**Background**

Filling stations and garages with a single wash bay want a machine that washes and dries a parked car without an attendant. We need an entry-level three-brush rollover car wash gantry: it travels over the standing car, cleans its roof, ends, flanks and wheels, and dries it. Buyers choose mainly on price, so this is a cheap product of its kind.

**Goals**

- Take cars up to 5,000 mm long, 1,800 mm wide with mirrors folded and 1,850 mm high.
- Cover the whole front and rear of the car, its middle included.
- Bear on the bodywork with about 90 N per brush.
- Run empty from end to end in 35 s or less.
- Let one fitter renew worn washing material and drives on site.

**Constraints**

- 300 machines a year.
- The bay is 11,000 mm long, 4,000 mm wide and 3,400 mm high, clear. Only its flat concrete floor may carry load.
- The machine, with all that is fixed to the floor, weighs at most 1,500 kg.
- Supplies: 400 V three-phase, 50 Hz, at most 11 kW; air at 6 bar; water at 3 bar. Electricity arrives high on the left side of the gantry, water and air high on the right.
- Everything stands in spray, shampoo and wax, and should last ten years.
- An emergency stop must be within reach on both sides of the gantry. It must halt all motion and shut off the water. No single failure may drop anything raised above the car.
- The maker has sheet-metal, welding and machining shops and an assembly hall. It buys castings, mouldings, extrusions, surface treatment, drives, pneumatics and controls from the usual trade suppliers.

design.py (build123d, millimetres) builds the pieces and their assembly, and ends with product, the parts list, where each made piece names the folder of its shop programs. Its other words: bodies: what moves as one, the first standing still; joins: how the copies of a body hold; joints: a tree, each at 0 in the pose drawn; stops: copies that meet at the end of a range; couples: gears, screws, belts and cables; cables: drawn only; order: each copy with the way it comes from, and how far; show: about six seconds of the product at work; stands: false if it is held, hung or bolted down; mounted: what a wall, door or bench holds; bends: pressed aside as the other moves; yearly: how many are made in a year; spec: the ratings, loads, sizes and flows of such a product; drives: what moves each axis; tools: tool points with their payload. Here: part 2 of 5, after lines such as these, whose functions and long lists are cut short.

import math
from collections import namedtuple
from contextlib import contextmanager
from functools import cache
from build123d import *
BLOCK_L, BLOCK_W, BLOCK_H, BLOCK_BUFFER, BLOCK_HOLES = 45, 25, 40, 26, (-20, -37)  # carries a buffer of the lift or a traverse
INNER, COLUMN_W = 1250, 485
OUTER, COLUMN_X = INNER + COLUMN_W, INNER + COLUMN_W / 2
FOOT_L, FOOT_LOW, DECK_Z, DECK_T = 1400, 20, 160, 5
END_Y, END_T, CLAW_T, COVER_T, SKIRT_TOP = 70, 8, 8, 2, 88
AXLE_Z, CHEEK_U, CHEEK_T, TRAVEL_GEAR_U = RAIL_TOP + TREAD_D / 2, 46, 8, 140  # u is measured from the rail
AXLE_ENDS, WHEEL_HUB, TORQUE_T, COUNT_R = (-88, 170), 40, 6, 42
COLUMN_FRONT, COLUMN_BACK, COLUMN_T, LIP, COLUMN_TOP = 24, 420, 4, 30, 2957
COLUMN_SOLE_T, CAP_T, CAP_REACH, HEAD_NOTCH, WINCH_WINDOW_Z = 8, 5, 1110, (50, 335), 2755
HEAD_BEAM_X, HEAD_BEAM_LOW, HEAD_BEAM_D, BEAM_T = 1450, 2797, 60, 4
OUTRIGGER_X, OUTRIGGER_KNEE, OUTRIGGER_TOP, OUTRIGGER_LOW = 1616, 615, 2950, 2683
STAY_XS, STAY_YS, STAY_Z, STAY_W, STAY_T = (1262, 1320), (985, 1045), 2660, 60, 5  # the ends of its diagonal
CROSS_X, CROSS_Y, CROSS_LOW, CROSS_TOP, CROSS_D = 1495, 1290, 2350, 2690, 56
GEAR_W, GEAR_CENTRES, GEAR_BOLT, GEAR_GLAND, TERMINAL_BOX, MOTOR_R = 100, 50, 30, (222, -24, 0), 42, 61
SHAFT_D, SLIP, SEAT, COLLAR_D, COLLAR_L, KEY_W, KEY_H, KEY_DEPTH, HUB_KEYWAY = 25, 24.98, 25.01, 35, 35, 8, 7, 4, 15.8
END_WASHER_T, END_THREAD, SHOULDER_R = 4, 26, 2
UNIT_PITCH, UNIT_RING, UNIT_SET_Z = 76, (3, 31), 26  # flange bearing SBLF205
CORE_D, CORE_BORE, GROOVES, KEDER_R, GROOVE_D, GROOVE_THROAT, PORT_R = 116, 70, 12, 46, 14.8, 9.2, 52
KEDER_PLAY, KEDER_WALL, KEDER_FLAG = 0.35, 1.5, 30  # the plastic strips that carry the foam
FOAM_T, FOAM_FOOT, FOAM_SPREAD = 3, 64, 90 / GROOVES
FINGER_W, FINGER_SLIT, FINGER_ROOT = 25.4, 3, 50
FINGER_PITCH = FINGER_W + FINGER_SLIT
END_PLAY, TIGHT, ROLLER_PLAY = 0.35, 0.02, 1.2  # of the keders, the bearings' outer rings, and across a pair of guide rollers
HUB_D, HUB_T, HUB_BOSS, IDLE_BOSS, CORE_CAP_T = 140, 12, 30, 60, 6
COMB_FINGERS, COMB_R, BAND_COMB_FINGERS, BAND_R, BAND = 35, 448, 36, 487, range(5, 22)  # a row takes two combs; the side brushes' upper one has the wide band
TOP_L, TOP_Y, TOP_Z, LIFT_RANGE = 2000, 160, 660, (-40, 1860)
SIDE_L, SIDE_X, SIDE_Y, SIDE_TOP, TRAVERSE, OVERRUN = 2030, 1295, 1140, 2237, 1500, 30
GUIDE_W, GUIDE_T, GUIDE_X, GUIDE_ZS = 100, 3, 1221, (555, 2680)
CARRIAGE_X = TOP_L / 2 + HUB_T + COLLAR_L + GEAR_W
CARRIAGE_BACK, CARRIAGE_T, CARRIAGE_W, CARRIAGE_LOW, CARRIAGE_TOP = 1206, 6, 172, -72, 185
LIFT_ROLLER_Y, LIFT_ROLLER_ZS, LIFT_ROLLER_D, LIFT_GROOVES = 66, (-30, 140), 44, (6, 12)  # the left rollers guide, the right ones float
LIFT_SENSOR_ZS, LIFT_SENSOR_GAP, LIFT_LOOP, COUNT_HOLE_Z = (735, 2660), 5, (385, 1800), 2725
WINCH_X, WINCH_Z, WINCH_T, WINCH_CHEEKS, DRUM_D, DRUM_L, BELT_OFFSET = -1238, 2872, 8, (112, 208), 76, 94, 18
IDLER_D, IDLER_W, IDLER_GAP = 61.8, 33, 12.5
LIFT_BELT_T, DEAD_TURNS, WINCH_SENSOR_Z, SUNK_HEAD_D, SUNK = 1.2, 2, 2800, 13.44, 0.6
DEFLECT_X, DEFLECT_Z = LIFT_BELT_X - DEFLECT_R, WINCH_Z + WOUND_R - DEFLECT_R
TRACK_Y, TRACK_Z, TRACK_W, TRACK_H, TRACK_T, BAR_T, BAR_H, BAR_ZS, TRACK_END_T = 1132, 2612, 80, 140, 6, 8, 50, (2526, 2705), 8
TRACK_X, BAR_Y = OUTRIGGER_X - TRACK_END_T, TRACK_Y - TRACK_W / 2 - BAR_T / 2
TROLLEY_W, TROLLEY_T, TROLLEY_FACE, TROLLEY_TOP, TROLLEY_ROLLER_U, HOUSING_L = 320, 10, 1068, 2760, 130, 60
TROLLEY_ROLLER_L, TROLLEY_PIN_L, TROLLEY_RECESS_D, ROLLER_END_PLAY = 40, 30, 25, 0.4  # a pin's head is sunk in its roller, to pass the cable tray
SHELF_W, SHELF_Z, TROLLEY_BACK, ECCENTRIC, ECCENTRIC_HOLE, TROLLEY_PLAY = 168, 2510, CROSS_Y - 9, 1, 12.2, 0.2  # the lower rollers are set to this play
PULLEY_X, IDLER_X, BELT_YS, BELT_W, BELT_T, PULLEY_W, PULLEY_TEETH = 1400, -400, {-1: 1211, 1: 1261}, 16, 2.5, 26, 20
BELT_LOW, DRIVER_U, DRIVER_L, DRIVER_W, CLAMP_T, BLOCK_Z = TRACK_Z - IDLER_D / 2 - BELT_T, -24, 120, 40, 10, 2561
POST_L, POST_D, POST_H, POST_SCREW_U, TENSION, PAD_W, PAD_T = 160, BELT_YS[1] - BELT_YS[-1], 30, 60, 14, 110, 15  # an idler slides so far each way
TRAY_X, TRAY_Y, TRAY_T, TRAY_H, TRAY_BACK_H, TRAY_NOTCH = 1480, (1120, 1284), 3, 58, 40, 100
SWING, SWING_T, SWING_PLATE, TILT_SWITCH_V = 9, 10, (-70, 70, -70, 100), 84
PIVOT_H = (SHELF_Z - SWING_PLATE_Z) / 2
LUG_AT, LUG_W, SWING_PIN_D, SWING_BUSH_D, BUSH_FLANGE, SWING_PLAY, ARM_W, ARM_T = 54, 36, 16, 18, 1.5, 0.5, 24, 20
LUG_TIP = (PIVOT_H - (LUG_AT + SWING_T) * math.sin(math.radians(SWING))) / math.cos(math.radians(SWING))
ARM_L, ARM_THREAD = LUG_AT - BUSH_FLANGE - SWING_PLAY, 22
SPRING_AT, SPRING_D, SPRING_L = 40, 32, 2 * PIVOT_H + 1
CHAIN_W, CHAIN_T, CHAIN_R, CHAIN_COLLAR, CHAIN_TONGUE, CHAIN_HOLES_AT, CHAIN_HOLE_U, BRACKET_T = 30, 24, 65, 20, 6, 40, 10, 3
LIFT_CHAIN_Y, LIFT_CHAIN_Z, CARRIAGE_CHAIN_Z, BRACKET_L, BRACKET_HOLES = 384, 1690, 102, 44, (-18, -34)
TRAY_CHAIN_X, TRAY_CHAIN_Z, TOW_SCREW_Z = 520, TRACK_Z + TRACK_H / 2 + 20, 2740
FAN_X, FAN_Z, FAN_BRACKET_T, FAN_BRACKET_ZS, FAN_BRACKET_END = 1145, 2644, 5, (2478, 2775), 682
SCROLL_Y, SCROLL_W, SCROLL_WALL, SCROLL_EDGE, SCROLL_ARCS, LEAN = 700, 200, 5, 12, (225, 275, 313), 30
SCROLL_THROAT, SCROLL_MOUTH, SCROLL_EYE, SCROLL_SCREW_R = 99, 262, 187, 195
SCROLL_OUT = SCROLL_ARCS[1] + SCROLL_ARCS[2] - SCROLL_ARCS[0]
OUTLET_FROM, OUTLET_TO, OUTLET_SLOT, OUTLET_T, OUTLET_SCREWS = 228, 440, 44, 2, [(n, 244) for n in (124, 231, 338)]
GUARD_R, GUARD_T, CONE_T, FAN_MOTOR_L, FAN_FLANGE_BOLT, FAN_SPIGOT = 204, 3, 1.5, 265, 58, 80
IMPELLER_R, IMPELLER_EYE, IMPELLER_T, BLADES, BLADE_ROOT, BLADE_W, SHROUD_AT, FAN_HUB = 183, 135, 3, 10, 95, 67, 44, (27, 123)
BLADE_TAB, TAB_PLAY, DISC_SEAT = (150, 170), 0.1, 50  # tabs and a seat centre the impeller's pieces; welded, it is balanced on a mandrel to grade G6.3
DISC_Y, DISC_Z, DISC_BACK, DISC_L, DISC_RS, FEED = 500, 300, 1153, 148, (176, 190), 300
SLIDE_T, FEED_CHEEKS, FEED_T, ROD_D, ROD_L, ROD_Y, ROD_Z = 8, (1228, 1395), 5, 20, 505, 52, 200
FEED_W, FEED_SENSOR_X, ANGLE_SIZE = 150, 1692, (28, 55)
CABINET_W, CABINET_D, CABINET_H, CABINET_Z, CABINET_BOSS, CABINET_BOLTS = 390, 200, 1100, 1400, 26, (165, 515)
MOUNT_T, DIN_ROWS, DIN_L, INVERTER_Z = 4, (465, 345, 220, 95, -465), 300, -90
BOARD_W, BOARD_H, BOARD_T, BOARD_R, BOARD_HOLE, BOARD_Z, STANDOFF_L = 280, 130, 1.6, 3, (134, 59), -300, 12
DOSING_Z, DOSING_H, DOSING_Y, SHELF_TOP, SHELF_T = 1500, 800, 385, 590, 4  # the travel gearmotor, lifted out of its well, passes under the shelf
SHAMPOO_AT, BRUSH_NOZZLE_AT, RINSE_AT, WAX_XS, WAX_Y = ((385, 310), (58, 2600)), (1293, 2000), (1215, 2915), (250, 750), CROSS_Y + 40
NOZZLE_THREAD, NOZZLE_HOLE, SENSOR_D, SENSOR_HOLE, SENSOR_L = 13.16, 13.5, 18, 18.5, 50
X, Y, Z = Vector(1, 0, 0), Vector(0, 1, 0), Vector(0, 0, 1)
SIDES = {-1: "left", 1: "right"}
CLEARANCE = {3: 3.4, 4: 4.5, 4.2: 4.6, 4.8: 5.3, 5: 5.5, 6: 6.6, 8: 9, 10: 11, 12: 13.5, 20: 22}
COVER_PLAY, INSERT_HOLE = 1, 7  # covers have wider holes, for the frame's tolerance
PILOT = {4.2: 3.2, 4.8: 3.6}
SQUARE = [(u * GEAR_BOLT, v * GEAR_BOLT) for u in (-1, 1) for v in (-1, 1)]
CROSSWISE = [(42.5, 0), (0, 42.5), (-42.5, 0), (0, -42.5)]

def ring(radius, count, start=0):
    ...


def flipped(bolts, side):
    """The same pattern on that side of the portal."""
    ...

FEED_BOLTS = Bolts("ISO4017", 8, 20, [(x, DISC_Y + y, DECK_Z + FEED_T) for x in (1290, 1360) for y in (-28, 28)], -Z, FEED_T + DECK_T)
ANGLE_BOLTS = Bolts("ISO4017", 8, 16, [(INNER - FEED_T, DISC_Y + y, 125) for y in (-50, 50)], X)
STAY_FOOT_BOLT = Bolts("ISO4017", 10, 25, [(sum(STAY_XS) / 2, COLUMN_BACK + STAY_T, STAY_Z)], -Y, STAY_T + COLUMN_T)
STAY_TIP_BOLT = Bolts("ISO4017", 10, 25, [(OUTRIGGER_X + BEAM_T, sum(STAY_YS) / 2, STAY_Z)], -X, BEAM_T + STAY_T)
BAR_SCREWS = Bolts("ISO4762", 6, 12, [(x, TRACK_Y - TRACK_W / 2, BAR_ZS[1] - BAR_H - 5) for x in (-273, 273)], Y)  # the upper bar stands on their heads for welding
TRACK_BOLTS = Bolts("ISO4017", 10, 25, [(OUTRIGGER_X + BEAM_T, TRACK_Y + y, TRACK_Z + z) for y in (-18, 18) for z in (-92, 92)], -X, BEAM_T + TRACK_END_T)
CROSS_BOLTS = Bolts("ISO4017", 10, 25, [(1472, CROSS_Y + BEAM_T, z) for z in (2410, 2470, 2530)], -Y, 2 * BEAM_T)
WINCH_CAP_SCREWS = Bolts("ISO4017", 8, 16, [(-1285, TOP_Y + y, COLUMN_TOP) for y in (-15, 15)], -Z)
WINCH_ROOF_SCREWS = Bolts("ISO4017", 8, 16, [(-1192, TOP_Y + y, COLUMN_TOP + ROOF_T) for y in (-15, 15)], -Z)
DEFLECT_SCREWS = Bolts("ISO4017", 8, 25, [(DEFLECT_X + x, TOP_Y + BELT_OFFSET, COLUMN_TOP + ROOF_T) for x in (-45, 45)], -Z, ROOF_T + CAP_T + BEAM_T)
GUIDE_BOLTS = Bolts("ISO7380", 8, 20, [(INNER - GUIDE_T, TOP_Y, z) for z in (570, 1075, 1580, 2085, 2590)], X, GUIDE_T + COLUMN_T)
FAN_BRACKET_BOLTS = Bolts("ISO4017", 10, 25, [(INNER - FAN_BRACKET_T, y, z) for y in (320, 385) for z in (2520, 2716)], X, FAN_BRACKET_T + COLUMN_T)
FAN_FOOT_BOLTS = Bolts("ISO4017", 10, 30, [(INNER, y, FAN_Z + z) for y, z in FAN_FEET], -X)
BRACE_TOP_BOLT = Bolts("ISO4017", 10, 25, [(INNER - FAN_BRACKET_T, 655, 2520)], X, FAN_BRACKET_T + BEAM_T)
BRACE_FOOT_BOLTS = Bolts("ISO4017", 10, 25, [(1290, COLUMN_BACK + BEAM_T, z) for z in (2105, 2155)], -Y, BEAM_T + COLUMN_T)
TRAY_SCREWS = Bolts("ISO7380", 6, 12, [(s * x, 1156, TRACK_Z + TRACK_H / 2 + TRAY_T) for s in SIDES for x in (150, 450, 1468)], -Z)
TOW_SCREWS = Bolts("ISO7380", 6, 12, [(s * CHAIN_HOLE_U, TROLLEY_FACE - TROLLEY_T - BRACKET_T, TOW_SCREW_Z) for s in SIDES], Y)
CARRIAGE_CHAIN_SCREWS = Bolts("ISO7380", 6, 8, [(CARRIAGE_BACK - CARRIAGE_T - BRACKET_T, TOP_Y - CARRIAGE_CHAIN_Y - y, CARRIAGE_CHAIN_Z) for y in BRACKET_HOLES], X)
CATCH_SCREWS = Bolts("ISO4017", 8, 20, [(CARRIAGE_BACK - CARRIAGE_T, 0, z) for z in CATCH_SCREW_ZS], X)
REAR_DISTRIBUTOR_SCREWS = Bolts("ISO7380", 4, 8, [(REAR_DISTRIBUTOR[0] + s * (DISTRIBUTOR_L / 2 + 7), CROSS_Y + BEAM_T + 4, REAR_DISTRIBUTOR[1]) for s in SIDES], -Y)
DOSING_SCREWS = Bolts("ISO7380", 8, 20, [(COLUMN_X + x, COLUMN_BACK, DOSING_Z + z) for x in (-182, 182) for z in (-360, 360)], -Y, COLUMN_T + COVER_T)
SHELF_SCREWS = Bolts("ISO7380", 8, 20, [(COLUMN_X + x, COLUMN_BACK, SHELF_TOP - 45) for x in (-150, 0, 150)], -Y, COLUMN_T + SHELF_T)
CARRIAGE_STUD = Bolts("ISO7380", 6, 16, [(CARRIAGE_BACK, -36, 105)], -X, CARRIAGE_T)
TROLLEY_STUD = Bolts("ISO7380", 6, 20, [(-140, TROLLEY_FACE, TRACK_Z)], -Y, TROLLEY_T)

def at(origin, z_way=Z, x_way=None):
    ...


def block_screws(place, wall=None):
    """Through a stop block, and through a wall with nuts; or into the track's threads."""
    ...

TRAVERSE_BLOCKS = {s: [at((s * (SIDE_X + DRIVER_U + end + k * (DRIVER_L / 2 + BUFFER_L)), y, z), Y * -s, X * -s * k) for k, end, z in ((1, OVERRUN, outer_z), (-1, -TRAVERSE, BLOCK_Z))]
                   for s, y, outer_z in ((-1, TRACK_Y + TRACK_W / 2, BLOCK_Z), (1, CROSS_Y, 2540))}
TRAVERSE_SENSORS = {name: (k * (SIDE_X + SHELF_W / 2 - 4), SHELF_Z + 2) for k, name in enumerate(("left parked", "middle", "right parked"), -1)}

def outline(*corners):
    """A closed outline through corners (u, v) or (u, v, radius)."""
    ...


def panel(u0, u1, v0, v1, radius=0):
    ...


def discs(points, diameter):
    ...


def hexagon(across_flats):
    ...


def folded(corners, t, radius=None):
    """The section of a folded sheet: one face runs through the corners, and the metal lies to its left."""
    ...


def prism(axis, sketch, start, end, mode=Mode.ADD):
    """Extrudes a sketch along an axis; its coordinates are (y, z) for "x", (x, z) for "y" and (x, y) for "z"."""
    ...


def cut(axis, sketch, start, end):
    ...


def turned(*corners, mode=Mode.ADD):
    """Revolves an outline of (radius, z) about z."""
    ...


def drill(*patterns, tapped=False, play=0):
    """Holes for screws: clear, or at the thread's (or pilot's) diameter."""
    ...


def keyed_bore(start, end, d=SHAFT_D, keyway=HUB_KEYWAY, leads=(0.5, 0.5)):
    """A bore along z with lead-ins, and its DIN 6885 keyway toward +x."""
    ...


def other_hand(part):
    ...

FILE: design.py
def make_outrigger_stay():
    """Passes behind the fan, from the column's inner corner to the track's end, and takes the traverse's thrust."""
    corners = [(x, COLUMN_BACK) for x in STAY_XS] + [(OUTRIGGER_X, y) for y in STAY_YS]
    with BuildPart() as stay:
        prism("z", folded(corners, STAY_T), STAY_Z - STAY_W / 2, STAY_Z + STAY_W / 2)
        drill(STAY_FOOT_BOLT, STAY_TIP_BOLT)
    return stay.part


def make_crossmember():
    """A channel, open to the rear; it carries the traverse drives, their idlers and the wax nozzles."""
    back, web = CROSS_Y + CROSS_D, (CROSS_Y, CROSS_Y + BEAM_T)
    with BuildPart() as member:
        prism("x", folded([(back, CROSS_TOP), (CROSS_Y, CROSS_TOP), (CROSS_Y, CROSS_LOW), (back, CROSS_LOW)], BEAM_T), -CROSS_X, CROSS_X)
        for s in SIDES:
            cut("y", discs([(s * PULLEY_X, TRACK_Z)], 45), *web)
            cut("y", discs([(s * PULLEY_X + u, TRACK_Z + v) for u, v in SQUARE], CLEARANCE[8]), *web)
            for u, r in ((0, 6.25), (-POST_SCREW_U, 5.5), (POST_SCREW_U, 5.5)):  # the idler slides here to tension the belt
                cut("y", panel(s * IDLER_X + u - TENSION - r, s * IDLER_X + u + TENSION + r, TRACK_Z - r, TRACK_Z + r, r), *web)
            cut("z", discs([(s * x, WAX_Y) for x in WAX_XS], NOZZLE_HOLE), CROSS_TOP - BEAM_T, CROSS_TOP)
            drill(flipped(CROSS_BOLTS, s))
        cut("y", discs(TRAVERSE_SENSORS.values(), SENSOR_HOLE), *web)
        drill(REAR_DISTRIBUTOR_SCREWS, tapped=True)
        drill(*[block_screws(place, BEAM_T) for place in TRAVERSE_BLOCKS[1]])
    return member.part


TRACK_THREADS = [(x, z - TRACK_Z) for place in TRAVERSE_BLOCKS[-1] for x, _, z in block_screws(place).at]


def make_track_beam():
    """Hollow section 140 x 80 x 6, about its axis."""
    with BuildPart() as beam:
        prism("x", panel(-TRACK_W / 2, TRACK_W / 2, -TRACK_H / 2, TRACK_H / 2, 2 * TRACK_T), -TRACK_X, TRACK_X)
        cut("x", panel(TRACK_T - TRACK_W / 2, TRACK_W / 2 - TRACK_T, TRACK_T - TRACK_H / 2, TRACK_H / 2 - TRACK_T, TRACK_T), -TRACK_X, TRACK_X)
        cut("y", discs(TRACK_THREADS, 6), TRACK_W / 2 - TRACK_T, TRACK_W / 2)
        cut("y", discs([(x, z - TRACK_Z) for x, _, z in BAR_SCREWS.at], 6), -TRACK_W / 2, TRACK_T - TRACK_W / 2)
        cut("z", discs([(x, y - TRACK_Y) for x, y, _ in TRAY_SCREWS.at], 6), TRACK_H / 2 - TRACK_T, TRACK_H / 2)
    return beam.part


def make_track_bar():
    with BuildPart() as bar:
        prism("x", panel(-BAR_T / 2, BAR_T / 2, -BAR_H / 2, BAR_H / 2), 20 - TRACK_X, TRACK_X - 20)
    return bar.part


def make_track_end():
    with BuildPart() as plate:
        prism("x", panel(-50, 50, -110, 110, 8), 0, TRACK_END_T)
        cut("x", discs([(y - TRACK_Y, z - TRACK_Z) for _, y, z in TRACK_BOLTS.at], CLEARANCE[10]), 0, TRACK_END_T)
        cut("x", discs([(0, -45), (0, 45)], 25), 0, TRACK_END_T)  # the zinc drains here
    return plate.part


def make_cable_tray():
    """Lies on the track and guides both trolleys' energy chains; its front wall is notched in the middle."""
    (front, back), low = TRAY_Y, TRACK_Z + TRACK_H / 2
    top = low + TRAY_H
    notch = [(TRAY_NOTCH, low + 18, 3), (TRAY_NOTCH, top - 16), (TRAY_NOTCH + 32, top)]
    with BuildPart() as channel:
        prism("x", folded([(front, top), (front, low), (back, low), (back, low + TRAY_BACK_H)], TRAY_T), -TRAY_X, TRAY_X)
        cut("y", outline(*notch, *[(-x, *rest) for x, *rest in notch[::-1]]), front, front + TRAY_T)
        cut("y", discs([(s * TRAY_CHAIN_X + k * CHAIN_HOLE_U, TRAY_CHAIN_Z) for s in SIDES for k in SIDES], CLEARANCE[6]), back - TRAY_T, back)
        drill(TRAY_SCREWS, play=COVER_PLAY)
    return channel.part


# ---------------------------------------------------------------- shafts, hubs and brushes

# Each shaft along z: its steps (diameter, from, to) and its keys (middle, length). Both ends are tapped M10.
HUB_SEAT, HUB_KEY, GEAR_KEY = (SLIP, 1 - HUB_T - HUB_BOSS, 0), (-21, 32), (COLLAR_L + GEAR_W / 2, 63)
GEAR_END = COLLAR_L + GEAR_W
WINCH_FRONT = WINCH_CHEEKS[0] - WINCH_T - UNIT_RING[1] - TOP_Y
WINCH_GEAR = WINCH_CHEEKS[1] + WINCH_T - TOP_Y
PULLEY_FRONT, PULLEY_GEAR = BELT_YS[-1] - PULLEY_W / 2 - CROSS_Y, BEAM_T + PAD_T
IDLE_BEARING, IDLE_COLLAR_D = IDLE_BOSS + 28, 32
SHAFTS = {
    "Drive stub": ([HUB_SEAT, (COLLAR_D, 0, COLLAR_L), (SLIP, COLLAR_L, GEAR_END - 1)], [HUB_KEY, GEAR_KEY]),
    "Hanging stub": ([HUB_SEAT, (COLLAR_D, 0, COLLAR_L), (SHAFT_D, COLLAR_L, GEAR_END + HOUSING_L - 1)], [HUB_KEY, GEAR_KEY]),
    "Idle stub": ([(*HUB_SEAT[:2], IDLE_BOSS), (IDLE_COLLAR_D, IDLE_BOSS, IDLE_BEARING), (SEAT, IDLE_BEARING, IDLE_BEARING + 14)], [(10, 63)]),
    "Wheel axle": ([(SLIP, *AXLE_ENDS)], [(0, 63), (TRAVEL_GEAR_U - 12, 63)]),
    "Winch shaft": ([(SLIP, WINCH_FRONT + 1, WINCH_GEAR + GEAR_W - 1)], [(0, 63), (WINCH_GEAR + GEAR_W / 2, 63)]),
    "Pulley shaft": ([(SLIP, PULLEY_FRONT + 1, BELT_YS[1] + PULLEY_W / 2 - CROSS_Y), (COLLAR_D, BELT_YS[1] + PULLEY_W / 2 - CROSS_Y, PULLEY_GEAR), (SLIP, PULLEY_GEAR, PULLEY_GEAR + GEAR_W - 1)],
                     [(BELT_YS[-1] - CROSS_Y + 1, 18), (BELT_YS[1] - CROSS_Y - 1, 18), (PULLEY_GEAR + GEAR_W / 2, 63)]),
}


def key_outline(middle, length):
    return panel(-KEY_W / 2, KEY_W / 2, middle - length / 2, middle + length / 2, KEY_W / 2)


def shaft(name, first=0, last=0):
    """first and last are the radii at which its two journals run into the collar."""
    steps, keys = SHAFTS[name]
    (d0, start, _), (d1, _, end) = steps[0], steps[-1]
    flanks = [(d / 2, z, r) for (d, a, b), r in zip(steps, (first, 0, last)) for z in (a, b)][1:-1]
    with BuildPart() as piece:
        turned((0, start), (d0 / 2 - 1, start), (d0 / 2, start + 1), *flanks, (d1 / 2, end - 1), (d1 / 2 - 1, end), (0, end))
        for middle, length in keys:
            cut("x", key_outline(middle, length), SHAFT_D / 2 - KEY_DEPTH, SHAFT_D / 2)
        for face, way in ((start, 1), (end, -1)):
            turned((0, face), (5, face), (5, face + way * END_THREAD), (4.25, face + way * END_THREAD), (4.25, face + way * (END_THREAD + 4)),
                   (0, face + way * (END_THREAD + 6.5)), mode=Mode.SUBTRACT)
    return piece.part


def make_drive_stub():
    return shaft("Drive stub", SHOULDER_R, SHOULDER_R)


def make_hanging_stub():
    """Of quenched and tempered bar: it bears 140 N/mm2 of bending when the tilt switch trips, and 210 at the swing's stops."""
    return shaft("Hanging stub", SHOULDER_R, SHOULDER_R)


def make_idle_stub():
    return shaft("Idle stub")


def make_wheel_axle():
    return shaft("Wheel axle")


def make_winch_shaft():
    return shaft("Winch shaft")


def make_pulley_shaft():
    """Of quenched and tempered bar, with a radius at the gearmotor's shoulder: it overhangs, and turns under the belt's pull."""
    return shaft("Pulley shaft", last=SHOULDER_R)


def make_end_washer():
    with BuildPart() as washer:
        prism("z", discs([(0, 0)], 33), 0, END_WASHER_T)
        cut("z", discs([(0, 0)], CLEARANCE[10]), 0, END_WASHER_T)
    return washer.part


# Spacer tubes: outside diameter, wall, length
SPACERS = {"Bearing sleeve": (32, 3, HOUSING_L - 30), "Wheel spacer": (32, 3, CHEEK_U + CHEEK_T + UNIT_RING[0] - WHEEL_HUB), "Pulley spacer": (32, 3, BELT_YS[1] - BELT_YS[-1]),
           "Idler sleeve": (17, 2, IDLER_W - 16), "Outer ring spacer": (51, 2.5, GEAR_END - IDLE_BEARING - 15)}
LONG_IDLER_GAP = 50.5


def make_spacer(name):
    d, wall, length = SPACERS[name]
    with BuildPart() as tube:
        turned((d / 2 - wall, 0), (d / 2, 0), (d / 2, length), (d / 2 - wall, length))
    return tube.part


def idler_spacer(length):
    """Its nose, at z = 0, bears on an idler's inner ring only; its wide end stands on the sheet."""
    with BuildPart() as spacer:
        turned((6.25, 0), (8.5, 0), (8.5, 3), (16, 3), (16, length), (6.25, length))
    return spacer.part


def make_short_idler_spacer():
    return idler_spacer(IDLER_GAP)


def make_long_idler_spacer():
    return idler_spacer(LONG_IDLER_GAP)


def hub(boss):
    """Flange from z = -HUB_T to 0; its pilot enters the core."""
    pilot, low = CORE_BORE / 2 - 0.35, -HUB_T - HUB_BOSS
    top = [(HUB_D / 2 - 1, 0), (44, 0), (44, boss - 2), (42, boss), (0, boss)] if boss else [(HUB_D / 2 - 1, 0), (0, 0)]
    with BuildPart() as piece:
        turned((0, low), (pilot - 1, low), (pilot, low + 1), (pilot, -HUB_T), (HUB_D / 2, -HUB_T), (HUB_D / 2, -1), *top)
        keyed_bore(low, boss, leads=(0.5, 0.5 if boss else SHOULDER_R))
        cut("z", discs(ring(PORT_R, 6), CLEARANCE[6]), -HUB_T, 0)
    return piece.part


def make_brush_hub():
    return hub(0)


def make_idle_hub():
    return hub(IDLE_BOSS)


def make_core_cap():
    with BuildPart() as cap:
        prism("z", discs([(0, 0)], HUB_D), -CORE_CAP_T, 0)
        cut("z", discs(ring(PORT_R, 6), CLEARANCE[6]), -CORE_CAP_T, 0)
        cut("z", discs([(0, 0)], 20), -CORE_CAP_T, 0)  # drain
    return cap.part


GROOVE_ANGLES = [360 * (k + 0.5) / GROOVES for k in range(GROOVES)]
PORT_DEPTH = 18


def core_section():
    """An extruded tube with keyhole grooves for the keders."""
    with BuildSketch() as section:
        Circle(CORE_D / 2)
        Circle(CORE_BORE / 2, mode=Mode.SUBTRACT)
        with PolarLocations(KEDER_R, GROOVES, GROOVE_ANGLES[0]):
            Circle(GROOVE_D / 2, mode=Mode.SUBTRACT)
            Rectangle(20, GROOVE_THROAT, align=(Align.MIN, Align.CENTER), mode=Mode.SUBTRACT)
    return section.sketch


def core(length):
    with BuildPart() as tube:
        prism("z", core_section(), 0, length)
        for face, way in ((0, 1), (length, -1)):
            cut("z", discs(ring(PORT_R, 6), 6), face, face + way * PORT_DEPTH)
            cut("z", discs(ring(PORT_R, 6), 5), face, face + way * (PORT_DEPTH + 3))
    return tube.part


def make_top_core():
    return core(TOP_L)


def make_side_core():
    return core(SIDE_L)


def comb(reaches):
    """A foam sheet, slit into fingers that reach so far from the brush's axis, which is y."""
    with BuildPart() as piece:
        prism("z", panel(FOAM_FOOT, FOAM_FOOT + FINGER_ROOT, 0, len(reaches) * FINGER_PITCH - FINGER_SLIT), -FOAM_T / 2, FOAM_T / 2)
        fingers = [panel(FOAM_FOOT, reach, k * FINGER_PITCH, k * FINGER_PITCH + FINGER_W) for k, reach in enumerate(reaches)]
        prism("z", Sketch() + fingers, -FOAM_T / 2, FOAM_T / 2)
    return piece.part


def make_comb():
    return comb([COMB_R] * COMB_FINGERS)


def make_band_comb():
    return comb([BAND_R if k in BAND else COMB_R for k in range(BAND_COMB_FINGERS)])


def keder_section():
    """A hollow bead for the core's groove, and two flags that spread from its neck; about the brush's axis, pointing to +x."""
    def omega(inset, reach):
        neck = GROOVE_THROAT / 2 - KEDER_PLAY - inset
        flag = [Vector(r, -FOAM_T / 2 - inset).rotate(Axis.Z, FOAM_SPREAD) for r in (FOAM_FOOT - 1 + inset / 3, reach)]
        half = [(KEDER_R, neck), (CORE_D / 2 + 1 + inset / 3, neck), *[(p.X, p.Y) for p in flag]]
        return outline(*half, *[(u, -v) for u, v in half[::-1]]) + discs([(KEDER_R, 0)], GROOVE_D - 2 * (KEDER_PLAY + inset))
    return omega(0, FOAM_FOOT + KEDER_FLAG) - omega(KEDER_WALL, FOAM_FOOT + KEDER_FLAG + 1)


def keder(length):
    with BuildPart() as strip:
        prism("z", keder_section(), END_PLAY, length - END_PLAY)
    return strip.part


def make_top_keder():
    return keder(TOP_L)


def make_side_keder():
    return keder(SIDE_L)


def make_hanger_housing():
    """Two 6205 seats; the lower flange takes the gearmotor, the upper one hangs from the swing plate."""
    half = [(55, 1), (54, 0), (26.5, 0), (26 - TIGHT / 2, 0.5), (26 - TIGHT / 2, 15), (23, 15)]
    with BuildPart() as housing:
        turned(*half, *[(r, HOUSING_L - z) for r, z in half[::-1]], (55, HOUSING_L - 10), (33, HOUSING_L - 10), (33, 10), (55, 10))
        cut("z", discs(SQUARE, CLEARANCE[8]), 0, 10)
        cut("z", discs(SQUARE, 14), HOUSING_L - 10, HOUSING_L)  # the key reaches the lower screws here
        cut("z", discs(CROSSWISE, 8), HOUSING_L - 10, HOUSING_L)
    return housing.part


def make_idle_housing():
    """One 6205 for the top brush's right end; in the stub's coordinates."""
    nose, face = IDLE_BOSS + 10, GEAR_END
    with BuildPart() as housing:
        turned((22, nose), (34, nose), (36, nose + 2), (36, face - 12), (56, face - 12), (56, face - 1), (55, face), (26.5, face), (26 - TIGHT / 2, face - 0.5), (26 - TIGHT / 2, IDLE_BEARING), (22, IDLE_BEARING))
        cut("z", discs(SQUARE, 8), face - 12, face)
    return housing.part


# ---------------------------------------------------------------- lift

def make_lift_guide():
    """A hat section; the rollers' grooves run on its two brims. About its middle in y."""
    brim = GUIDE_X + GUIDE_T / 2
    with BuildPart() as guide:
        prism("z", folded([(brim, -GUIDE_W / 2), (brim, -25), (INNER, -25), (INNER, 25), (brim, 25), (brim, GUIDE_W / 2)], GUIDE_T), *GUIDE_ZS)
        cut("x", discs([(0, z) for _, _, z in GUIDE_BOLTS.at], CLEARANCE[8]), INNER - GUIDE_T, INNER)
        cut("x", discs([(0, z) for z in LIFT_SENSOR_ZS], SENSOR_HOLE), INNER - GUIDE_T, INNER)
    return guide.part


LIFT_ROLLERS = [(s * LIFT_ROLLER_Y, z) for s in SIDES for z in LIFT_ROLLER_ZS]
LIFT_CHAIN_U = (INNER - CARRIAGE_BACK + CARRIAGE_T + BRACKET_T) / 2  # from the wall to the chain's middle


def make_carriage():
    """About the brush's axis."""
    back = (CARRIAGE_BACK - CARRIAGE_T, CARRIAGE_BACK)
    with BuildPart() as carriage:
        prism("y", folded([(back[0], CARRIAGE_TOP), (back[0], 69), (CARRIAGE_X, 69), (CARRIAGE_X, CARRIAGE_LOW), (back[1], CARRIAGE_LOW), (back[1], -12)], CARRIAGE_T, 8), -CARRIAGE_W / 2, CARRIAGE_W / 2)
        cut("x", discs(SQUARE, CLEARANCE[8]), CARRIAGE_X, CARRIAGE_X + CARRIAGE_T)
        cut("x", discs([(0, 0)], 42), CARRIAGE_X, CARRIAGE_X + CARRIAGE_T)
        cut("x", discs(LIFT_ROLLERS, 10.2), *back)
        cut("x", discs([p for p in SQUARE if p[1] < 0], 16), *back)  # the key reaches the lower screws here
        drill(CARRIAGE_STUD, CATCH_SCREWS)
        drill(CARRIAGE_CHAIN_SCREWS, tapped=True)
    return carriage.part


def roller(d, root, length, groove, pin):
    """A grooved roller with a plain bore, about its middle."""
    half = [(pin / 2, length / 2 - 0.5), (pin / 2 + 0.5, length / 2), (d / 2 - 1, length / 2), (d / 2, length / 2 - 1), (d / 2, groove / 2), (root / 2, groove / 2)]
    with BuildPart() as piece:
        turned(*half, *[(r, -z) for r, z in half[::-1]])
    return piece.part


def lift_roller(groove):
    return roller(LIFT_ROLLER_D, 2 * LIFT_ROLLER_Y - GUIDE_W - ROLLER_PLAY, 29.6, groove, 12.1)


def make_lift_roller():
    return lift_roller(LIFT_GROOVES[0])


def make_floating_roller():
    return lift_roller(LIFT_GROOVES[1])


def make_trolley_roller():
    length, r = TROLLEY_ROLLER_L - ROLLER_END_PLAY, TROLLEY_RECESS_D / 2
    face = length / 2
    floor = face - (TROLLEY_ROLLER_L - TROLLEY_PIN_L)
    with BuildPart() as piece:
        add(roller(64, 48, length, BAR_T + 0.6, 16.1))
        turned((0, floor), (r, floor), (r, face - 0.5), (r + 0.5, face), (0, face), mode=Mode.SUBTRACT)
    return piece.part


def make_chain_bracket():
    """An angle about its outer corner: one leg is screwed down, and the other carries an end of the lift's energy chain."""
    half = CHAIN_HOLE_U + 9
    with BuildPart() as bracket:
        prism("z", folded([(BRACKET_L, 0), (0, 0), (0, -BRACKET_L)], BRACKET_T), -half, half)
        cut("x", discs([(y, 0) for y in BRACKET_HOLES], CLEARANCE[6]), 0, BRACKET_T)
        cut("y", discs([(LIFT_CHAIN_U, s * CHAIN_HOLE_U) for s in SIDES], CLEARANCE[6]), -BRACKET_T, 0)
    return bracket.part


def make_stop_block():
    """Stands on z = 0; its buffer points to +x."""
    with BuildPart() as block:
        prism("x", panel(-BLOCK_W / 2, BLOCK_W / 2, 0, BLOCK_H), -BLOCK_L, 0)
        cut("z", discs([(u, 0) for u in BLOCK_HOLES], CLEARANCE[6]), 0, BLOCK_H)
        cut("x", discs([(0, BLOCK_BUFFER)], 8), -10, 0)
        cut("x", discs([(0, BLOCK_BUFFER)], 6.8), -13, 0)
    return block.part


WINCH_SENSOR_Y, DRUM_SET_Z = TOP_Y + WINCH_FRONT - END_WASHER_T / 2, -41


def make_winch_bracket():
    """Hangs from the left cap; its leg takes the bearing, and its toe the counting sensor."""
    front, top = WINCH_CHEEKS[0] - WINCH_T, COLUMN_TOP - CAP_T
    with BuildPart() as bracket:
        prism("x", folded([(WINCH_CHEEKS[1] + WINCH_T + 8, top), (front, top), (front, WINCH_SENSOR_Z), (WINCH_SENSOR_Y - 18, WINCH_SENSOR_Z)], WINCH_T, 12), WINCH_X - 66, WINCH_X + 66)
        cut("y", discs([(WINCH_X, WINCH_Z)], 42), front, WINCH_CHEEKS[0])
        cut("y", discs([(WINCH_X + s * UNIT_PITCH / 2, WINCH_Z) for s in SIDES], 8), front, WINCH_CHEEKS[0])
        cut("y", discs([(WINCH_X + u, WINCH_Z + v) for u, v in SQUARE], 11), front, WINCH_CHEEKS[0])  # the key reaches the gearmotor's screws here
        cut("z", discs([(WINCH_X, WINCH_SENSOR_Y)], SENSOR_HOLE), WINCH_SENSOR_Z - WINCH_T, WINCH_SENSOR_Z)
        drill(WINCH_CAP_SCREWS, WINCH_ROOF_SCREWS, tapped=True)
    return bracket.part


def make_winch_cheek():
    """About the winch's axis: welded under the bracket, it carries the gearmotor."""
    top = COLUMN_TOP - CAP_T - WINCH_T - WINCH_Z
    with BuildPart() as cheek:
        prism("y", outline((-66, top), (-50, -55, 10), (50, -55, 10), (66, top)), 0, WINCH_T)
        cut("y", discs([(0, 0)], 42), 0, WINCH_T)
        cut("y", discs(SQUARE, CLEARANCE[8]), 0, WINCH_T)
    return cheek.part


def make_winch_drum():
    """Two tracks for flat belts 25 wide, whose doubled ends are drawn into countersinks under two dead turns."""
    half = [(19, DRUM_L / 2), (20, DRUM_L / 2 - 1), (20, 36), (56, 36), (56, BELT_OFFSET + 13.5), (DRUM_D / 2, BELT_OFFSET + 13.5), (DRUM_D / 2, BELT_OFFSET - 13.5), (56, BELT_OFFSET - 13.5)]
    with BuildPart() as drum:
        turned((0, DRUM_L / 2), *half, *[(r, -z) for r, z in half[::-1]], (0, -DRUM_L / 2))
        keyed_bore(-DRUM_L / 2, DRUM_L / 2)
        cut("y", discs([(0, -BELT_OFFSET), (0, BELT_OFFSET)], 6), -DRUM_D / 2, -DRUM_D / 2 + 14)
        cut("y", discs([(0, -BELT_OFFSET), (0, BELT_OFFSET)], 5), -DRUM_D / 2, -DRUM_D / 2 + 17)
        with Locations(*[at((0, -DRUM_D / 2, s * BELT_OFFSET), -Y) for s in SIDES]):
            Cone(0, SUNK_HEAD_D / 2 + SUNK, SUNK_HEAD_D / 2 + SUNK, align=(Align.CENTER, Align.CENTER, Align.MAX), mode=Mode.SUBTRACT)
        cut("x", discs([(0, DRUM_SET_Z)], 6), -20, 0)
    return drum.part


def make_belt_idler():
    """Two 6001 seats, about its middle."""
    half = [(12, IDLER_W / 2 - 8), (14 - TIGHT / 2, IDLER_W / 2 - 8), (14 - TIGHT / 2, IDLER_W / 2 - 0.5), (14.5, IDLER_W / 2), (35, IDLER_W / 2), (35, IDLER_W / 2 - 3), (IDLER_D / 2, IDLER_W / 2 - 3)]
    with BuildPart() as idler:
        turned(*half, *[(r, -z) for r, z in half[::-1]])
    return idler.part


DEFLECT_LEGS = (-IDLER_W / 2 - IDLER_GAP - BEAM_T, IDLER_W / 2 + LONG_IDLER_GAP + BEAM_T)


def make_deflector_bracket():
    """Hangs from the right cap, and turns the crossing belt down to the right carriage."""
    (front, back), top = (TOP_Y + BELT_OFFSET + y for y in DEFLECT_LEGS), COLUMN_TOP - CAP_T
    with BuildPart() as bracket:
        prism("x", folded([(back, DEFLECT_Z - 20), (back, top), (front, top), (front, DEFLECT_Z - 20)], BEAM_T), DEFLECT_X - 60, DEFLECT_X + 60)
        cut("y", discs([(DEFLECT_X, DEFLECT_Z)], 12.5), front, back)
        drill(DEFLECT_SCREWS)
    return bracket.part


# ---------------------------------------------------------------- traverse

TROLLEY_ROLLERS = [(s * TROLLEY_ROLLER_U, z) for s in SIDES for z in (BAR_ZS[0] - 24 - TROLLEY_PLAY, BAR_ZS[1] + 24)]
DRIVER_HOLES, DRIVER_H = [(-45, 0), (45, 0)], BELT_LOW - SHELF_Z - TROLLEY_T
CLAMP_GROOVE, CLAMP_HOLES = BELT_W + 1, [(u, v) for u in (-45, 0, 45) for v in (-15, 15)]
TOOTH_US, TOOTH_W, TOOTH_H, TOOTH_REACH = range(-50, 51, 10), 8, 2.5, 7.5  # pockets for an AT10 belt
SPRINGS = [(u * SPRING_AT, v * SPRING_AT) for u in SIDES for v in SIDES]


def make_trolley():
    """About the brush's axis in x: a plate before the track with two legs for the lower rollers, and between them a shelf that the brush hangs from."""
    front, shelf, half, leg = TROLLEY_FACE - TROLLEY_T, (SHELF_Z, SHELF_Z + TROLLEY_T), TROLLEY_W / 2, SHELF_W / 2 + TROLLEY_T
    crotch, low = SHELF_Z + 45, TROLLEY_ROLLERS[0][1] - 24
    edge = [(leg, crotch), (leg, low, 8), (half, low, 8), (half, TROLLEY_TOP, 8)]
    with BuildPart() as trolley:
        prism("y", outline(*edge, *[(-u, *rest) for u, *rest in edge[::-1]]), front, TROLLEY_FACE)
        prism("x", folded([(front, crotch + 10), (front, SHELF_Z), (TROLLEY_BACK, SHELF_Z)], TROLLEY_T, 16), -SHELF_W / 2, SHELF_W / 2)
        cut("y", discs(TROLLEY_ROLLERS[1::2], 12), front, TROLLEY_FACE)
        cut("y", discs([(u + ECCENTRIC, z) for u, z in TROLLEY_ROLLERS[::2]], ECCENTRIC_HOLE), front, TROLLEY_FACE)
        cut("z", discs([(s * (DRIVER_U + u), BELT_YS[s]) for s in SIDES for u, _ in DRIVER_HOLES], CLEARANCE[8]), *shelf)
        drill(TROLLEY_STUD, flipped(TROLLEY_STUD, -1))
        drill(TOW_SCREWS, tapped=True)
    return trolley.part


def make_swing_plate():
    """About the brush's axis, under z = 0: it is screwed onto the hanger housing."""
    with BuildPart() as plate:
        prism("z", panel(*SWING_PLATE, 12), -SWING_T, 0)
        cut("z", discs([(0, 0)], 45), -SWING_T, 0)
        cut("z", discs(CROSSWISE, CLEARANCE[8]), -SWING_T, 0)
        cut("z", discs(SPRINGS, 8), -SWING_T, 0)
        cut("z", discs([(0, TILT_SWITCH_V)], SENSOR_HOLE), -SWING_T, 0)
    return plate.part

def make_swing_lug():
    """About the pivot; a pair is welded in line, on a mandrel, and their tips are the swing's stops."""
    with BuildPart() as lug:
        prism("y", outline((-LUG_W / 2, -PIVOT_H), (LUG_W / 2, -PIVOT_H), (LUG_W / 2, LUG_TIP, 12), (-LUG_W / 2, LUG_TIP, 12)), LUG_AT, LUG_AT + SWING_T)
        cut("y", discs([(0, 0)], SWING_BUSH_D), LUG_AT, LUG_AT + SWING_T)
    return lug.part


def make_swing_cross():
    """About the pivot; each arm is tapped for a shoulder screw."""
    arm = [(ARM_L, -ARM_W / 2), (ARM_L, ARM_W / 2), (ARM_W / 2, ARM_W / 2, 6)]
    with BuildPart() as cross:
        prism("z", outline(*[(u * a - v * b, u * b + v * a, *rest) for a, b in ring(1, 4) for u, v, *rest in arm]), -ARM_T / 2, ARM_T / 2)
        for axis, s in [(axis, s) for axis in "xy" for s in SIDES]:
            cut(axis, discs([(0, 0)], 12), s * ARM_L, s * (ARM_L - ARM_THREAD))
            cut(axis, discs([(0, 0)], 10.3), s * ARM_L, s * (ARM_L - ARM_THREAD - 3))
    return cross.part


TOW_Y = TRAY_Y[1] - TRAY_T - 2 * CHAIN_R


def make_tow_arm():
    """Reaches over a trolley's top into the tray, and carries the moving end of its energy chain."""
    front, top, half = TROLLEY_FACE - TROLLEY_T - BRACKET_T, TROLLEY_TOP + 3 * BRACKET_T, 2 * CHAIN_HOLE_U
    with BuildPart() as arm:
        prism("x", folded([(TOW_Y + BRACKET_T, TRAY_CHAIN_Z - 11), (TOW_Y + BRACKET_T, top), (front, top), (front, TOW_SCREW_Z - 12)], BRACKET_T), -half, half)
        cut("y", discs([(s * CHAIN_HOLE_U, TRAY_CHAIN_Z) for s in SIDES], CLEARANCE[6]), TOW_Y, TOW_Y + BRACKET_T)
        drill(TOW_SCREWS)
    return arm.part


def make_drive_pad():
    """Lifts a traverse gearmotor off the crossmember, to make room for its motor."""
    with BuildPart() as pad:
        prism("z", panel(-PAD_W / 2, PAD_W / 2, -PAD_W / 2, PAD_W / 2, 8), 0, PAD_T)
        cut("z", discs([(0, 0)], 45), 0, PAD_T)
        cut("z", discs(SQUARE, 11), 0, PAD_T)
    return pad.part


POST_SCREWS = [(s * POST_SCREW_U, 0) for s in SIDES]


def make_idler_post():
    """Spreads a belt's pull along the crossmember's web, before it for the left belt and behind it for the right."""
    with BuildPart() as post:
        prism("z", panel(-POST_L / 2, POST_L / 2, -POST_H / 2, POST_H / 2), 0, POST_D)
        cut("z", discs([(0, 0)], 12.5), 0, POST_D)
        cut("z", discs(POST_SCREWS, 10), 0, POST_D)
    return post.part


def make_traverse_clamp():
    """Holds eleven of the belt's teeth."""
    with BuildPart() as clamp:
        prism("z", panel(-DRIVER_L / 2, DRIVER_L / 2, -DRIVER_W / 2, DRIVER_W / 2), 0, CLAMP_T)
        cut("x", panel(-CLAMP_GROOVE / 2, CLAMP_GROOVE / 2, 0, BELT_T), -DRIVER_L / 2, DRIVER_L / 2)
        cut("z", discs(CLAMP_HOLES, CLEARANCE[4]), 0, CLAMP_T)
        with BuildSketch():
            with Locations(*[(u, 0) for u in TOOTH_US]):
                SlotCenterToCenter(2 * TOOTH_REACH, TOOTH_W, rotation=90)
        extrude(amount=BELT_T + TOOTH_H, mode=Mode.SUBTRACT)
    return clamp.part


def make_belt_driver():
    """A post on the trolley's shelf: it carries the belt's clamp and meets the buffers."""
    with BuildPart() as driver:
        prism("z", panel(-DRIVER_L / 2, DRIVER_L / 2, -DRIVER_W / 2, DRIVER_W / 2), 0, DRIVER_H)
        for holes, d, core, depth, face, way in ((DRIVER_HOLES, 8, 6.8, 18, 0, 1), (CLAMP_HOLES, 4, 3.3, 9, DRIVER_H, -1)):
            cut("z", discs(holes, d), face, face + way * depth)
            cut("z", discs(holes, core), face, face + way * (depth + 3))
    return driver.part


# ---------------------------------------------------------------- fans

def make_right_fan_bracket():
    near, (low, top), bend = INNER - FAN_BRACKET_T, FAN_BRACKET_ZS, 2 * FAN_BRACKET_T
    with BuildPart() as bracket:
        prism("y", folded([(INNER - 48, low), (INNER, low), (INNER, top), (INNER - 48, top)], FAN_BRACKET_T), 345, FAN_BRACKET_END)
        prism("x", panel(295, 400, low + bend + 5, top - 35, 8), near, INNER)
        drill(FAN_BRACKET_BOLTS, FAN_FOOT_BOLTS, BRACE_TOP_BOLT)
    return bracket.part


def make_left_fan_bracket():
    return other_hand(make_right_fan_bracket())


def make_right_brace():
    """Props the fan bracket from the column's back."""
    root, (_, y, z) = COLUMN_BACK + 2 * BEAM_T, BRACE_TOP_BOLT.at[0]
    with BuildPart() as brace:
        prism("x", outline((root, 2080), (root + 14, 2080), (y + 30, z - 25, 10), (y + 22, z + 24, 10), (y - 14, z + 24, 10), (root + 14, 2180), (root, 2180)), INNER, INNER + BEAM_T)
        prism("z", folded([(INNER, root + 5), (INNER, COLUMN_BACK), (INNER + 62, COLUMN_BACK)], BEAM_T), 2080, 2180)
        drill(BRACE_TOP_BOLT, BRACE_FOOT_BOLTS)
    return brace.part


def make_left_brace():
    return other_hand(make_right_brace())


SCROLL_PANELS = [[(185, 95, 14), (335, 95, 14), (335, 205, 14), (118, 205, 14), (178, 150, 60)], [(218, 5, 8), (340, 5, 8), (340, 62, 8), (208, 62, 8)],
                 [(241, -178, 8), (294, -122, 60), (328, -32, 8), (217, -32, 8), (204, -82, 60), (174, -132, 8)]]
PANEL_DEPTH = 1.5


def scroll_body(inset, mouth):
    """The volute about the impeller's axis z, blowing toward +y; inset gives the room inside."""
    with BuildPart() as body:
        prism("z", scroll_outline(inset, mouth), inset - SCROLL_W / 2, SCROLL_W / 2 - inset)
        rims = [e for face in body.faces().filter_by(Plane.XY) for e in face.edges() if abs(e.center().Y - mouth) > 0.01]
        fillet(rims, SCROLL_EDGE - inset)
    return body.part


def scroll_outline(inset, mouth):
    r1, r2, r3 = SCROLL_ARCS
    return outline((SCROLL_THROAT + inset, r1 - inset, 2 + inset), (inset - r1, r1 - inset, r1 - inset), (inset - r1, inset - r2, r2 - inset),
                   (SCROLL_OUT - inset, inset - r2, r3 - inset), (SCROLL_OUT - inset, mouth), (SCROLL_THROAT + inset, mouth))


def scroll_skin(inset=0, mouth=SCROLL_MOUTH):
    """The volute with its three sunk panels on each face."""
    with BuildPart() as skin:
        add(scroll_body(inset, mouth))
        for corners, s in [(corners, s) for corners in SCROLL_PANELS for s in SIDES]:
            floor = SCROLL_W / 2 - inset - PANEL_DEPTH
            rims = [offset(outline(*corners), grow * inset, mode=Mode.PRIVATE) for grow in (0.3, 0.95)] if inset else [outline(*corners)] * 2
            loft([Pos(0, 0, s * (floor + k * PANEL_DEPTH)) * rim for k, rim in enumerate(rims)], ruled=True, mode=Mode.SUBTRACT)
    return skin.part


SCROLL_SCREWS, PLATE_SCREWS = ring(SCROLL_SCREW_R, 6, LEAN), ring(SCROLL_SCREW_R, 6)


def make_scroll():
    """Open on both faces, so that it serves either side."""
    with BuildPart() as scroll:
        add(scroll_skin())
        add(scroll_skin(SCROLL_WALL, SCROLL_MOUTH + 20), mode=Mode.SUBTRACT)
        cut("z", discs([(0, 0)], 2 * SCROLL_EYE), -SCROLL_W, SCROLL_W)
        cut("z", discs(SCROLL_SCREWS + OUTLET_SCREWS, INSERT_HOLE), -SCROLL_W, SCROLL_W)
    return scroll.part


OUTLET_PROFILE = [(OUTLET_FROM, SCROLL_W / 2), (SCROLL_MOUTH + 4, SCROLL_W / 2), (OUTLET_TO - 28, OUTLET_SLOT / 2), (OUTLET_TO, OUTLET_SLOT / 2)]


def make_outlet_face():
    """In the scroll's coordinates, about its own middle in x."""
    half = (SCROLL_OUT - SCROLL_THROAT) / 2
    with BuildPart() as face:
        prism("x", folded(OUTLET_PROFILE, OUTLET_T), -half, half)
        cut("z", discs([(n - SCROLL_THROAT - half, d) for n, d in OUTLET_SCREWS], CLEARANCE[5]), 0, SCROLL_W)
    return face.part


def make_outlet_cheek():
    rim = [(d, z + OUTLET_T + 1) for d, z in OUTLET_PROFILE]
    with BuildPart() as cheek:
        prism("x", outline(*rim, *[(d, -z) for d, z in rim[::-1]]), 0, OUTLET_T)
    return cheek.part


FAN_FLANGE_HOLES = [(u * FAN_FLANGE_BOLT, v * FAN_FLANGE_BOLT) for u in (-1, 1) for v in (-1, 1)]


def make_inlet_guard():
    """Perforated; it also carries the scroll from the motor's flange."""
    pitch = 13
    mesh = [(pitch * math.sqrt(3) / 2 * i, pitch * (j + i % 2 / 2)) for i in range(-17, 18) for j in range(-15, 15)]
    holes = [Wire.make_polygon([(x + u, y + v) for u, v in ring(8.5 / math.sqrt(3), 6)]) for x, y in mesh if 106 < math.hypot(x, y) < 174]
    holes += [(Rot(0, 0, 60 * k + a) * panel(SCROLL_SCREW_R - 5, SCROLL_SCREW_R + 1, -11, 11, 3)).outer_wire() for k in range(6) for a in (20, 40)]
    for points, d in (([(0, 0)], FAN_SPIGOT + 0.2), (FAN_FLANGE_HOLES, CLEARANCE[8]), (PLATE_SCREWS, CLEARANCE[5])):
        holes += discs(points, d).wires()
    with BuildPart() as guard:
        extrude(Face(Wire.make_circle(GUARD_R), holes), GUARD_T, dir=Z, clean=False)
    return guard.part


CONE_BEND = 4
CONE_PROFILE = [(GUARD_R, 0), (180, 0), (131, 36), (131, 50), (120, 50)]


def make_inlet_cone():
    with BuildPart() as cone:
        revolve(Plane.XZ * folded(CONE_PROFILE[::-1], CONE_T, CONE_BEND), Axis.Z)
        cut("z", discs(PLATE_SCREWS, CLEARANCE[5]), 0, CONE_T)
    return cone.part


def make_scroll_cover():
    with BuildPart() as cover:
        prism("z", discs([(0, 0)], 2 * GUARD_R), 0, COVER_T)
        cut("z", discs(PLATE_SCREWS, CLEARANCE[5]), 0, COVER_T)
    return cover.part


def impeller_plate(inner):
    """A ring with a slot for each blade's tab."""
    slot = panel(BLADE_TAB[0] - TAB_PLAY, BLADE_TAB[1] + TAB_PLAY, -IMPELLER_T / 2 - TAB_PLAY, IMPELLER_T / 2 + TAB_PLAY)
    with BuildPart() as plate:
        turned((inner, 0), (IMPELLER_R, 0), (IMPELLER_R, IMPELLER_T), (inner, IMPELLER_T))
        cut("z", Sketch([Rot(0, 0, 360 * k / BLADES) * slot for k in range(BLADES)]), 0, IMPELLER_T)
    return plate.part


def make_impeller_disc():
    return impeller_plate((DISC_SEAT + TAB_PLAY) / 2)


def make_impeller_shroud():
    return impeller_plate(IMPELLER_EYE)


def make_impeller_blade():
    with BuildPart() as blade:
        prism("y", outline((IMPELLER_EYE + 2, 0), (IMPELLER_R, 0), (IMPELLER_R, BLADE_W), (BLADE_ROOT, BLADE_W), (IMPELLER_EYE + 2, 14)), -IMPELLER_T / 2, IMPELLER_T / 2)
        prism("y", panel(*BLADE_TAB, -IMPELLER_T, BLADE_W + IMPELLER_T), -IMPELLER_T / 2, IMPELLER_T / 2)
    return blade.part


DISC_AT = SHROUD_AT + IMPELLER_T + BLADE_W


def make_impeller_hub():
    """From the motor's flange; bored for its 28 shaft, with a shoulder for the disc."""
    (start, end), seat = FAN_HUB, DISC_SEAT / 2
    with BuildPart() as piece:
        turned((0, start), (27, start), (30, start + 3), (30, DISC_AT), (seat, DISC_AT), (seat, end - 1), (seat - 1, end), (0, end))
        keyed_bore(start, end, 28, 17.3)
    return piece.part


# ---------------------------------------------------------------- wheel brush feed

ROD_HOLES = [(-ROD_Y, ROD_Z), (ROD_Y, ROD_Z)]


def make_feed_guide():
    """About the brush's axis in y."""
    (near, far), top = FEED_CHEEKS, ROD_Z + 30
    with BuildPart() as guide:
        prism("y", folded([(near, top), (near, DECK_Z), (far, DECK_Z), (far, top)], FEED_T), -FEED_W / 2, FEED_W / 2)
        cut("x", discs(ROD_HOLES, 23), near, far)
        cut("x", discs([(0, ROD_Z)], 30.5), near, near + FEED_T)  # the cylinder's M30 x 1.5 nose
        cut("x", discs([(0, ROD_Z)], 40), far - FEED_T, far)
        drill(FEED_BOLTS._replace(at=[(x, y - DISC_Y, z) for x, y, z in FEED_BOLTS.at]))
    return guide.part


def make_guide_angle():
    """Carries the feed guide's nose, where it overhangs the foot; about the brush's axis in y."""
    reach, drop = ANGLE_SIZE
    with BuildPart() as angle:
        prism("y", folded([(INNER, DECK_Z - drop), (INNER, DECK_Z), (INNER - reach, DECK_Z)], FEED_T), -FEED_W / 2, FEED_W / 2)
        drill(ANGLE_BOLTS._replace(at=[(x, y - DISC_Y, z) for x, y, z in ANGLE_BOLTS.at]))
    return angle.part


def make_feed_plate():
    with BuildPart() as plate:
        prism("x", outline((-72, ROD_Z - 22, 8), (72, ROD_Z - 22, 8), (72, ROD_Z + 30, 20), (50, DISC_Z + 50, 12), (-50, DISC_Z + 50, 12), (-72, ROD_Z + 30, 20)), -SLIDE_T, 0)
        cut("x", discs(ROD_HOLES + [(0, ROD_Z)], CLEARANCE[10]), -SLIDE_T, 0)
        cut("x", discs([(u, DISC_Z + v) for u, v in SQUARE], CLEARANCE[8]), -SLIDE_T, 0)
        cut("x", discs([(0, DISC_Z)], 42), -SLIDE_T, 0)
    return plate.part


def make_feed_rod():
    r = ROD_D / 2
    with BuildPart() as rod:
        turned((5, 0), (r - 0.5, 0), (r, 0.5), (r, ROD_L - 1), (r - 1, ROD_L), (0, ROD_L), (0, END_THREAD + 6.5), (4.25, END_THREAD + 4), (4.25, END_THREAD), (5, END_THREAD))
    return rod.part


# ---------------------------------------------------------------- cabinet and dosing panel

# Both are drawn as they face the fitter: x to the right, y up, z toward the door.
INVERTER_US, INVERTER_HOLE = (-126, -42, 42, 126), 74
CABINET_CORNERS = [(u * CABINET_BOLTS[0], v * CABINET_BOLTS[1]) for u in (-1, 1) for v in (-1, 1)]
BOARD_HOLES = [(u * BOARD_HOLE[0], v * BOARD_HOLE[1]) for u in (-1, 0, 1) for v in (-1, 1)]
DIN_SCREW_U = DIN_L / 2 - 7


def make_mounting_plate():
    with BuildPart() as plate:
        prism("z", panel(-180, 180, -530, 530, 5), 0, MOUNT_T)
        cut("z", discs(CABINET_CORNERS, CLEARANCE[8]), 0, MOUNT_T)
        cut("z", discs([(s * DIN_SCREW_U, v) for s in SIDES for v in DIN_ROWS], 4), 0, MOUNT_T)
        cut("z", discs([(u, INVERTER_Z + s * INVERTER_HOLE) for s in SIDES for u in INVERTER_US], 4), 0, MOUNT_T)
        cut("z", discs([(u, BOARD_Z + v) for u, v in BOARD_HOLES], 3), 0, MOUNT_T)
    return plate.part


def make_control_board():
    with BuildPart() as board:
        prism("z", panel(-BOARD_W / 2, BOARD_W / 2, -BOARD_H / 2, BOARD_H / 2, BOARD_R), 0, BOARD_T)
        cut("z", discs(BOARD_HOLES, 3.2), 0, BOARD_T)
    return board.part


# Units on the dosing panel: piece, place, and half the pitch of its two screws
FLUID_UNITS = [("Water valve block", (0, 290), 120), ("Air service unit", (-90, 60), 45), ("Air valve island", (70, 60), 60), ("Dosing pump", (-80, -230), 45), ("Dosing pump", (80, -230), 45)]


def make_dosing_panel():
    """A hat section, about its face."""
    stand = COLUMN_BACK - COLUMN_T - DOSING_Y
    with BuildPart() as plate:
        prism("y", folded([(-198, -stand), (-163, -stand), (-163, -COVER_T), (163, -COVER_T), (163, -stand), (198, -stand)], COVER_T), -DOSING_H / 2, DOSING_H / 2)
        cut("z", discs([(x - COLUMN_X, z - DOSING_Z) for x, _, z in DOSING_SCREWS.at], CLEARANCE[8]), -stand, COVER_T - stand)
        cut("z", discs([(u + s * half, v) for _, (u, v), half in FLUID_UNITS for s in SIDES], PILOT[4.8]), -COVER_T, 0)
    return plate.part


def make_can_shelf():
    back = COLUMN_BACK - COLUMN_T
    with BuildPart() as shelf:
        prism("x", folded([(back, SHELF_TOP - 70), (back, SHELF_TOP), (back - 245, SHELF_TOP), (back - 245, SHELF_TOP + 35)], SHELF_T), COLUMN_X - 200, COLUMN_X + 200)
        drill(SHELF_SCREWS)
    return shelf.part


# ---------------------------------------------------------------- standard parts

HEXAGONS = {5: 8, 6: 10, 8: 13, 10: 16, 12: 18}
HEAD_HEIGHTS = {"ISO4017": {6: 4, 8: 5.3, 10: 6.4, 12: 7.5}, "ISO7380": {4: 2.2, 5: 2.75, 6: 3.3, 8: 4.4}, "ISO7045": {3: 2.4}, "TAPPING": {4.2: 3.5, 4.8: 4}}
HEAD_DS = {"ISO4762": {4: 7, 5: 8.5, 6: 10, 8: 13}, "ISO7380": {4: 7.6, 5: 9.5, 6: 10.5, 8: 14}, "ISO7045": {3: 5.6}, "TAPPING": {4.2: 8, 4.8: 9.1}}
NUT_HEIGHTS = {"ISO7040": {6: (5.2, 7), 8: (6.8, 9.2), 10: (8.4, 11.4), 12: (10.8, 14.4)}, "ISO4032": {10: (8.4, 8.4)}, "ISO4035": {12: (6, 6)}}


def make_screw(kind, d, length):
    with BuildPart() as screw:
        tip = 0.8 * d if kind == "TAPPING" else 0.12 * d
        turned((0, -length), (max(d / 2 - tip, 0.4), -length), (d / 2, tip - length), (d / 2, 0), (0, 0))
        if kind == "ISO4017":
            prism("z", hexagon(HEXAGONS[d]), 0, HEAD_HEIGHTS[kind][d])
        elif kind == "ISO10642":  # its length includes the head
            turned((0, 0), (SUNK_HEAD_D / 2, 0), (0, -SUNK_HEAD_D / 2))
            cut("z", hexagon(2 * d / 3), -0.4 * d, 0)
        else:
            r, h = HEAD_DS[kind][d] / 2, d if kind == "ISO4762" else HEAD_HEIGHTS[kind][d]
            turned((0, 0), (r, 0), *([(r, 0.9 * h), (0.9 * r, h)] if kind == "ISO4762" else [(r, 0.2 * h), (0.8 * r, 0.7 * h), (0.45 * r, h)]), (0, h))
            cut("z", hexagon(0.55 * d), h / 2, h)
    return screw.part


def make_nut(flats, d, height, collar=0):
    with BuildPart() as nut:
        prism("z", hexagon(flats), 0, height)
        if collar > height:
            prism("z", discs([(0, 0)], 0.9 * flats), height, collar)
        cut("z", discs([(0, 0)], d), 0, max(height, collar))
    return nut.part


def make_shoulder_screw(d, length, thread, tail, head, height, eccentric=0):
    """ISO 7379; z = 0 is its shoulder, and the thread points to -z."""
    with BuildPart() as screw:
        turned((0, 0), (d / 2, 0), (d / 2, length), (head / 2, length), (head / 2, length + height), (0, length + height))
        prism("z", discs([(eccentric, 0)], thread), -tail, 0)
        cut("z", hexagon(d / 2), length + height / 2, length + height)
    return screw.part
